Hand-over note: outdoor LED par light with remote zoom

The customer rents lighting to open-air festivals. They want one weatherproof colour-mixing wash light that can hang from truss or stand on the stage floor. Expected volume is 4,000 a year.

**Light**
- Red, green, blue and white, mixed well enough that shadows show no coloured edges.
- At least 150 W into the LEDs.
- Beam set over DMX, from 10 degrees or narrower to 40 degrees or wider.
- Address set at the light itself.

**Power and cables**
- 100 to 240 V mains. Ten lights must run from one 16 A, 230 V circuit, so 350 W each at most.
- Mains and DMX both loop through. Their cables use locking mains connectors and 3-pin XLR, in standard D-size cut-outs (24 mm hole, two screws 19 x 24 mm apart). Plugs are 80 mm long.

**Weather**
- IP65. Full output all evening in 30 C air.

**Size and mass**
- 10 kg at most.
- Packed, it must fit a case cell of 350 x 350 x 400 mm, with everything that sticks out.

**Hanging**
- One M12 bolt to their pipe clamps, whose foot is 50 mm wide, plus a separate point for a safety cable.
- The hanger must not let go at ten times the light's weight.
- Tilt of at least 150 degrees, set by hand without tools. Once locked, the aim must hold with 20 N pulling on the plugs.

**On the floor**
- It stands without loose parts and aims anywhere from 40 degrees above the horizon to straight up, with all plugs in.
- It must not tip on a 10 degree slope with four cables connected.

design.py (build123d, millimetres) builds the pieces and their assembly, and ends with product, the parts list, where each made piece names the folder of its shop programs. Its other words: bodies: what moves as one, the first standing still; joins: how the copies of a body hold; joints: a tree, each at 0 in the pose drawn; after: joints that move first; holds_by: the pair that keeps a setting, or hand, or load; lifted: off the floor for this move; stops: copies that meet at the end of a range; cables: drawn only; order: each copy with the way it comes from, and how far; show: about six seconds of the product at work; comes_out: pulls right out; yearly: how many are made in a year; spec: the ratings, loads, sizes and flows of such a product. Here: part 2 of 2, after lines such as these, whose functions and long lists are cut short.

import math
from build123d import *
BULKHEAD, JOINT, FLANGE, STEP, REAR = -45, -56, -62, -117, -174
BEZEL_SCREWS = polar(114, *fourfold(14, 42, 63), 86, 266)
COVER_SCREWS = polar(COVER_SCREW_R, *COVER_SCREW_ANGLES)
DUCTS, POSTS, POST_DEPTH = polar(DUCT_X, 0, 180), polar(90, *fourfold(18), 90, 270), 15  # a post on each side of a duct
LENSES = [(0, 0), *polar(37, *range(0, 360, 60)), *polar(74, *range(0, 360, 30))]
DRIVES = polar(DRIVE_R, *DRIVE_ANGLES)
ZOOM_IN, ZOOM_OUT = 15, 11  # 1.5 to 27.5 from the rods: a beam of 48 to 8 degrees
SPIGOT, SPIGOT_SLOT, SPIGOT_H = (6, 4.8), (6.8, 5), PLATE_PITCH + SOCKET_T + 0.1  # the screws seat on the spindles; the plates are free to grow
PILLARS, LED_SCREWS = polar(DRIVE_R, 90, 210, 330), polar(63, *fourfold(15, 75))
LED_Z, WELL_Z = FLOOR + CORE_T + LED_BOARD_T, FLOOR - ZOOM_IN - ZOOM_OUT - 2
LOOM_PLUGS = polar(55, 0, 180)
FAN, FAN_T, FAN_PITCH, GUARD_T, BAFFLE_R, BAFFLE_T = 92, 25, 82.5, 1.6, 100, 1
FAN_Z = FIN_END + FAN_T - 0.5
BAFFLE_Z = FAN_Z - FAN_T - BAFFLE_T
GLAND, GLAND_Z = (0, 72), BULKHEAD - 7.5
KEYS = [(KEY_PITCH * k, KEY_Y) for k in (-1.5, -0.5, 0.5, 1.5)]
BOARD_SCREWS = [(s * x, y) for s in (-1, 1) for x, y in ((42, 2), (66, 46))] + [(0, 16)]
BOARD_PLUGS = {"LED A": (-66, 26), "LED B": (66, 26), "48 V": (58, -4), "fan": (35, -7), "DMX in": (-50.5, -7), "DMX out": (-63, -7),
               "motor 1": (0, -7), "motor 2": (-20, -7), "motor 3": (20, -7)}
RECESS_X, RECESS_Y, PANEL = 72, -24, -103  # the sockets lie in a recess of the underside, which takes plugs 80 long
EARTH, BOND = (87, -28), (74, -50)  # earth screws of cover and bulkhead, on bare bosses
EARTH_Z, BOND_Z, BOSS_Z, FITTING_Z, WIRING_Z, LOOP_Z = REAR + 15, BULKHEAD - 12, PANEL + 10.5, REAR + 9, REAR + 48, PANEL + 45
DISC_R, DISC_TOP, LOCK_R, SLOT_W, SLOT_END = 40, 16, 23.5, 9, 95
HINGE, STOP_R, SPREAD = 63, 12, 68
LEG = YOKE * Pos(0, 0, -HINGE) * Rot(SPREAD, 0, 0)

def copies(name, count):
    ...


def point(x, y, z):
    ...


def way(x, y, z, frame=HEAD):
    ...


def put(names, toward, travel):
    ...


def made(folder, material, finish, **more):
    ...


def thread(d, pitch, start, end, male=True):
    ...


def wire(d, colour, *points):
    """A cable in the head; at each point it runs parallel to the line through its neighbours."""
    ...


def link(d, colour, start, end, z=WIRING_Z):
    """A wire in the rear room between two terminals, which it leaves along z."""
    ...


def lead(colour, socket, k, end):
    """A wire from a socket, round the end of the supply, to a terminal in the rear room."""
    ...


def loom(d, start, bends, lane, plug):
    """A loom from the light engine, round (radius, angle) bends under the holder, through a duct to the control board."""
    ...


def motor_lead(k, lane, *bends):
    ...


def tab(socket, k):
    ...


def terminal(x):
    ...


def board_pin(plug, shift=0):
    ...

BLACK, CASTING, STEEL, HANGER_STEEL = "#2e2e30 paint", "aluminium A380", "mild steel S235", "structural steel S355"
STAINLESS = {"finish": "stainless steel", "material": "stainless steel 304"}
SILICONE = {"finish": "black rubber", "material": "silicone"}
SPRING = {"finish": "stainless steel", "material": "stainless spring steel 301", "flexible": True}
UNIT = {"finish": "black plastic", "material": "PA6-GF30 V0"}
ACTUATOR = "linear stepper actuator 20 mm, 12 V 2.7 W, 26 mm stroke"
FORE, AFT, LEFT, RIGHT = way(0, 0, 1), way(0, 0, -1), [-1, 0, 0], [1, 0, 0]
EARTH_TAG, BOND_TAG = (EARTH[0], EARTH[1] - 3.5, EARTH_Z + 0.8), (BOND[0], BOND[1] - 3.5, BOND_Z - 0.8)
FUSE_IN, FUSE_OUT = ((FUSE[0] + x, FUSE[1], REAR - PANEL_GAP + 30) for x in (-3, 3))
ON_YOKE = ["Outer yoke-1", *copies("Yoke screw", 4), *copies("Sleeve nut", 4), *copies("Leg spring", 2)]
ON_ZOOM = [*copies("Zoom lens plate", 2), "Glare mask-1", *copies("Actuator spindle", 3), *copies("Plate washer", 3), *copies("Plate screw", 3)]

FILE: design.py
ON_HEAD = [name for piece, count in {
    "Heat sink": 1, "Spacer ring": 1, "Bezel": 1, "Bezel screw": len(BEZEL_SCREWS), "Housing seal": 2, "Window seal": 1, "Window": 1, "Clamp ring": 1,
    "LED board": 1, "LED board core": 1, "LED emitter": len(LENSES), "Optic holder": 1, "Mixing rod": len(LENSES), "Optic mask": 1, "Holder screw": 3,
    "Zoom actuator": 3, "Actuator screw": 6, "Bulkhead": 1, "Duct seal": 2, "Bonded washer": len(POSTS), "Bulkhead screw": len(POSTS), "Power supply": 1, "Supply screw": 4,
    "Cover gasket": 1, "Rear cover": 1, "Cover screw": len(COVER_SCREWS), "Control board": 1, "Display": 1, "Board screw": len(BOARD_SCREWS), "Key cap": len(KEYS),
    "Mains inlet": 1, "Mains outlet": 1, "DMX input": 1, "DMX output": 1, "Socket screw": 8, "Fuse holder": 1, "Breather": 1, "Safety eye": 1, "Earth lug": 2,
    "LED board screw": len(LED_SCREWS), "Fan": 1, "Fan baffle": 1, "Fan guard": 1, "Fan screw": 4, "Cable gland": 1, "Display pane": 1,
    "Earth screw": 2, "Socket gasket": 4, "Fitting seal": 3, "Friction pad": 2, "Pivot spring": 2, "Pivot bush": 2, "Pivot screw": 2, "Knob washer": 2}.items() for name in copies(piece, count)]
UNLOCKED = {"left lock": 180, "right lock": 180}

product = {
    "name": "LED zoom PAR stage light",
    "yearly": 4000,
    "pieces": {
        "Bezel": made("bezel", CASTING, BLACK),
        "Spacer ring": made("spacer", CASTING, BLACK),
        "Heat sink": made("heat_sink", CASTING, BLACK),
        "Bulkhead": made("bulkhead", CASTING, BLACK),
        "Rear cover": made("cover", CASTING, BLACK),
        "Outer yoke": made("outer_yoke", HANGER_STEEL, BLACK),
        "Inner yoke": made("inner_yoke", STEEL, BLACK),
        "Pivot bush": made("bush", "aluminium 6061-T6", "black paint"),
        "Sleeve nut": made("sleeve_nut", "stainless steel 304", "stainless steel"),
        "Friction pad": made("friction_pad", "phenolic laminate", "black plastic"),
        "Knob": made("knob", "PA6-GF30", "black plastic"),
        "Clamp ring": made("clamp_ring", "PC", "black plastic"),
        "Zoom lens plate": made("zoom_plate", "acrylic", "clear"),
        "Glare mask": made("glare_mask", "PET", "white plastic"),
        "Mixing rod": made("rod", "silicone", "clear"),
        "Optic holder": made("holder", "PBT-GF30 V0", "white plastic"),
        "Optic mask": made("mask", "aluminium 5052-H32", "white paint"),
        "Cover gasket": made("gasket", "silicone", "black rubber"),
        "Display pane": made("pane", "acrylic", "clear"),
        "Key cap": made("key", "silicone", "black rubber"),
        "Fan baffle": made("baffle", "PC V0", "black plastic"),
        "LED board": made("led_board", "FR4", "white plastic"),
        "LED board core": made("led_core", "aluminium 1050-H14", "aluminium"),
        "Control board": made("control_board", "FR4", "green plastic"),
        "Window": {"bought": "tempered glass disc 204 x 4", "finish": "clear", "material": "glass"},
        "Housing seal": {"bought": "ORING 213x2.5", **SILICONE},
        "Window seal": {"bought": "ORING 197x3.5", **SILICONE},
        "Duct seal": {"bought": "ORING 17x2", **SILICONE},
        "Socket gasket": {"bought": "sealing gasket for D-size sockets, 1 thick", **SILICONE},
        "Fitting seal": {"bought": "sealing washer 12 x 17 x 1", **SILICONE},
        "LED emitter": {"bought": "RGBW LED emitter 15 W, 4 x 1 A", "finish": "red plastic", "material": "ceramic", "grams": 0.2},
        "Zoom actuator": {"bought": ACTUATOR, "finish": "zinc steel", "material": "steel", "grams": 30},
        "Actuator spindle": {"bought": ACTUATOR, **STAINLESS, "threads": thread(3, 0.5, SPIGOT_H, 0, False)},
        "Power supply": {"bought": "enclosed conduction-cooled power supply, 5 x 3 inch, 100-250 V to 48 V 300 W", "finish": "aluminium", "material": "aluminium", "grams": 600},
        "Fan": {"bought": "fan 92 x 92 x 25, 12 V 2 W, IP67", **UNIT, "grams": 100},
        "Fan guard": {"bought": "wire finger guard, 92 mm", **STAINLESS},
        "Cable gland": {"bought": "GLAND M12", **UNIT},
        "Display": {"bought": "OLED display module 0.96 inch, I2C, 5 V", "finish": "black plastic", "material": "FR4", "grams": 4},
        "Mains inlet": {"bought": "locking mains inlet 250 V 16 A, D-size, IP65 with cap", **UNIT},
        "Mains outlet": {"bought": "locking mains outlet 250 V 16 A, D-size, IP65 with cap", **UNIT},
        "DMX input": {"bought": "3-pin XLR panel plug, D-size, IP65 with cap", **UNIT},
        "DMX output": {"bought": "3-pin XLR panel socket, D-size, IP65 with cap", **UNIT},
        "Fuse holder": {"bought": "sealed panel fuse holder M12, IP67, with fuse 5 x 20 T5A 250 V", **UNIT, "threads": thread(12, 1.5, 0, 10)},
        "Breather": {"bought": "membrane vent M12 x 1.5, IP67", **UNIT, "threads": thread(12, 1.5, 0, 10)},
        "Safety eye": {"bought": "eye bolt DIN 580 M8", **STAINLESS, "threads": thread(8, 1.25, 0, -13)},
        "Earth lug": {"bought": "toothed earth ring terminal M4", "finish": "tin", "material": "brass"},  # one ring for the wires at each screw
        "Earth screw": {"bought": "ISO7045 M4x8", **STAINLESS},
        "Bezel screw": {"bought": "ISO4762 M4x45", **STAINLESS},
        "Cover screw": {"bought": "ISO4762 M3x16", **STAINLESS},
        "Bulkhead screw": {"bought": "ISO4762 M4x16", **STAINLESS},
        "Bonded washer": {"bought": "bonded sealing washer M4, 4.1 x 7.2 x 1", **STAINLESS},
        "Fan screw": {"bought": "ISO7045 M4x35", **STAINLESS},
        "LED board screw": {"bought": "ISO7045 M3x8"},
        "Holder screw": {"bought": "ISO7045 M3x30"},
        "Actuator screw": {"bought": "ISO7045 M3x8"},
        "Plate screw": {"bought": "ISO7045 M3x6", "finish": "blackened steel"},
        "Plate washer": {"bought": "ISO7089 M3", "finish": "blackened steel"},
        "Supply screw": {"bought": "ISO7045 M3x6"},
        "Board screw": {"bought": "ISO7045 M3x8"},
        "Socket screw": {"bought": "ISO7045 M3x10", **STAINLESS},
        "Pivot screw": {"bought": "ISO4762 M8x25", **STAINLESS},
        "Knob stud": {"bought": "ISO4017 M8x40", **STAINLESS},
        "Knob washer": {"bought": "ISO7089 M8", **STAINLESS},
        "Yoke screw": {"bought": "countersunk cross-recess screw DIN 965 M4 x 8, with locking patch", **STAINLESS, "threads": thread(4, 0.7, -2, -8)},
        "Leg spring": {"bought": "disc spring 16 x 8.2 x 0.7, free height 1.15", **SPRING},
        "Pivot spring": {"bought": "disc spring 20 x 12.2 x 0.5, free height 1.1", **SPRING},
    },
    "bodies": {"yoke": ON_YOKE, "leg": ["Inner yoke-1"], "head": ON_HEAD, "zoom": ON_ZOOM,
               "left knob": ["Knob-1", "Knob stud-1"], "right knob": ["Knob-2", "Knob stud-2"]},
    # The glare mask is self-adhesive. Pivot, holder, actuator, plate and fan screws have a dry nylon locking patch, which isn't listed
    "joins": [*[[f"Knob-{k}", f"Knob stud-{k}", "overmould"] for k in (1, 2)],
              *[[name, "LED board-1", "solder"] for name in copies("LED emitter", len(LENSES))],
              ["Display-1", "Control board-1", "solder"], ["Display pane-1", "Rear cover-1", "glue"], ["LED board-1", "LED board core-1", "glue"],
              ["Glare mask-1", "Zoom lens plate-1", "glue"], ["Clamp ring-1", "Bezel-1", "snap"]],
    "joints": [
        {"name": "fold", "type": "hinge", "on": "yoke", "moves": "leg", "at": list(LEG.position), "axis": LEFT, "range": [0, SPREAD],
         "lifted": True, "holds_by": ["Leg spring-1", "Inner yoke-1"]},
        # The whole tilt is there when it hangs with the leg folded; on the floor it tilts from the slot's end to straight up
        {"name": "tilt", "type": "hinge", "on": "yoke", "moves": "head", "at": point(0, 0, 0), "axis": LEFT, "range": [0, 2 * SLOT_END],
         "after": {**UNLOCKED, "fold": SPREAD}, "lifted": True, "holds_by": ["Friction pad-1", "Outer yoke-1"]},
        *[{"name": f"{side} lock", "type": "screw", "on": "head", "moves": f"{side} knob", "at": point(0, 0, -LOCK_R), "axis": axis,
           "pitch": 1.25, "range": [0, 360 * 12], "comes_out": True} for side, axis in (("left", LEFT), ("right", RIGHT))],
        {"name": "zoom", "type": "slide", "on": "head", "moves": "zoom", "at": point(*DRIVES[0], LED_Z), "axis": FORE, "range": [-ZOOM_IN, ZOOM_OUT],
         "holds_by": ["Zoom actuator-1", "Actuator spindle-1"]},
    ],

    "stops": [*[{"joint": "fold", "at": a, "between": ["Inner yoke-1", "Sleeve nut-3"]} for a in (0, SPREAD)],
              *[{"joint": "tilt", "at": a, "between": ["Knob stud-1", "Outer yoke-1"]} for a in (0, 2 * SLOT_END)],
              *[{"joint": "zoom", "at": z, "between": ["Actuator spindle-1", "Zoom actuator-1"]} for z in (-ZOOM_IN, ZOOM_OUT)]],
    "order": [
        {"group": "led board", "steps": [{"put": ["LED board core-1"]}, put("LED board-1", FORE, 10), put(copies("LED emitter", len(LENSES)), FORE, 10)]},
        {"group": "optics", "steps": [{"put": ["Optic holder-1"]}, put(copies("Mixing rod", len(LENSES)), FORE, 20), put("Optic mask-1", FORE, 10)]},
        {"group": "lenses", "steps": [{"put": ["Zoom lens plate-1"]}, put("Glare mask-1", AFT, 10)]},

        {"group": "front", "steps": [{"put": ["Bezel-1"]}, put("Window seal-1", AFT, 45), put("Window-1", AFT, 45), put("Clamp ring-1", AFT, 45), put("Housing seal-2", AFT, 10)]},
        {"group": "controls", "steps": [{"put": ["Control board-1"]}, put("Display-1", AFT, 10)]},
        {"group": "rear", "steps": [
            {"put": ["Rear cover-1"]}, put(["Display pane-1", *copies("Fitting seal", 2)], AFT, 10), put(copies("Socket gasket", 4), AFT, 80),
            put(["Mains inlet-1", "Mains outlet-1", "DMX input-1", "DMX output-1"], AFT, 105),
            put(copies("Socket screw", 8), AFT, 85), put(["Fuse holder-1", "Breather-1"], AFT, 45), put(copies("Key cap", len(KEYS)), FORE, 125),
            put("Earth lug-1", FORE, 110), put("Earth screw-1", FORE, 115), put("@controls", FORE, 120), put(copies("Board screw", len(BOARD_SCREWS)), FORE, 115)]},
        {"group": "head", "steps": [
            {"put": ["Heat sink-1"]}, put("Housing seal-1", FORE, 10), put("@led board", FORE, 10), put(copies("LED board screw", len(LED_SCREWS)), FORE, 15),
            put([*copies("Zoom actuator", 3), *copies("Actuator spindle", 3)], FORE, 25), put(copies("Actuator screw", 6), FORE, 50),
            put("@optics", FORE, 45), put(copies("Holder screw", 3), FORE, 50), put("Zoom lens plate-2", FORE, 15), put("@lenses", FORE, 10),
            put(copies("Plate washer", 3), FORE, 20), put(copies("Plate screw", 3), FORE, 25),
            put("Spacer ring-1", FORE, 65), put("@front", FORE, 30), put(copies("Bezel screw", len(BEZEL_SCREWS)), FORE, 90),
            put("Fan-1", AFT, 45), put("Fan baffle-1", AFT, 20), put("Fan guard-1", AFT, 20), put(copies("Fan screw", 4), AFT, 55),
            put(copies("Duct seal", 2), AFT, 10), put("Bulkhead-1", AFT, 10), put([*copies("Bonded washer", len(POSTS)), "Fitting seal-3", "Earth lug-2"], AFT, 15),
            put([*copies("Bulkhead screw", len(POSTS)), "Cable gland-1", "Earth screw-2"], AFT, 25),
            put(["Power supply-1", "Cover gasket-1"], AFT, 10), put(copies("Supply screw", 4), AFT, 55), put("@rear", AFT, 55), put(copies("Cover screw", len(COVER_SCREWS)), AFT, 130),
            put("Safety eye-1", way(0, 1, 0), 20)]},
        # The knobs are moulded round their studs, not pushed on
        *[{"group": f"knob {k}", "steps": [{"put": [f"Knob stud-{k}"]}, put(f"Knob-{k}", axis, 30)]} for k, axis in ((1, LEFT), (2, RIGHT))],
        {"put": ["Outer yoke-1"]}, put("Inner yoke-1", [0, 1, 0], 80), put(copies("Leg spring", 2), [0, -1, 0], 50),
        put(["Sleeve nut-1", "Sleeve nut-3"], RIGHT, 10), put(["Sleeve nut-2", "Sleeve nut-4"], LEFT, 10),
        put(["Yoke screw-1", "Yoke screw-3"], LEFT, 15), put(["Yoke screw-2", "Yoke screw-4"], RIGHT, 15),
        put("@head", way(0, 1, 0), 200), put(copies("Friction pad", 2), way(0, 1, 0), 60),
        *[put(name, axis, 50) for k, axis in ((1, LEFT), (2, RIGHT)) for name in (f"Pivot spring-{k}", f"Pivot bush-{k}", f"Pivot screw-{k}", f"Knob washer-{k}", f"@knob {k}")],
    ],
    # Looms are sleeved bundles with a plug at each end, and the fan's lead has bare ends; the slack that lets the cover come off is left out
    "cables": [
        lead("brown", 0, -1, FUSE_IN), link(3, "brown", FUSE_OUT, terminal(-30)), lead("blue", 0, 1, terminal(-20)), lead("green-yellow", 0, 0, EARTH_TAG),
        wire(3, "green-yellow", EARTH_TAG, (*EARTH, WIRING_Z - 10), (EARTH[0] - 5, RECESS_Y + 14, WIRING_Z), (*terminal(-10)[:2], WIRING_Z), terminal(-10)),
        wire(3, "green-yellow", EARTH_TAG, (*EARTH, WIRING_Z), (EARTH[0] - 3, EARTH[1] - 10, PANEL + 5), (*BOND_TAG[:2], FLANGE - 15), BOND_TAG),
        wire(3.5, "black", (0, FAN / 2, FAN_Z - FAN_T + 4), *[(*GLAND, z) for z in (BAFFLE_Z + 3, BULKHEAD, GLAND_Z - 23, STEP + 15)],
             (*BOARD_PLUGS["fan"], WIRING_Z), board_pin("fan")),
        *[link(3, colour, tab(0, k), tab(1, k), LOOP_Z) for k, colour in ((-1, "brown"), (0, "green-yellow"), (1, "blue"))],
        link(2.5, "red", terminal(15), board_pin("48 V", -2)), link(2.5, "black", terminal(25), board_pin("48 V", 2)),
        lead("grey", 2, 0, board_pin("DMX in")), lead("grey", 3, 0, board_pin("DMX out")),
        loom(4.5, (*LOOM_PLUGS[1], LED_Z), [(60, 185), (74, 193), (86, 187)], 0, "LED A"),
        loom(4.5, (*LOOM_PLUGS[0], LED_Z), [(60, -5), (74, -13), (86, -7)], 0, "LED B"),
        motor_lead(0, 3.3, (90, 38), (93, 22), (94, 8)), motor_lead(1, 3.3, (87, 172)), motor_lead(2, -3.3, (90, 295), (93, 315), (93, 335), (94, 352)),
    ],
    "show": [{"light": True, "seconds": 0.6}, {"move": {"zoom": ZOOM_OUT}, "seconds": 0.8}, {"move": {"zoom": -ZOOM_IN}, "seconds": 1.2},
             {"move": UNLOCKED, "seconds": 0.6}, {"move": {"tilt": 40}, "seconds": 1.2}, {"move": {"tilt": 0, "zoom": 0}, "seconds": 1.2},
             {"move": {"left lock": 0, "right lock": 0}, "seconds": 0.6}],
    "spec": {"volts": 230, "watts": 300, "ip": 65, "grams": 8700},  # with the boards' parts, the cables and the coat
}
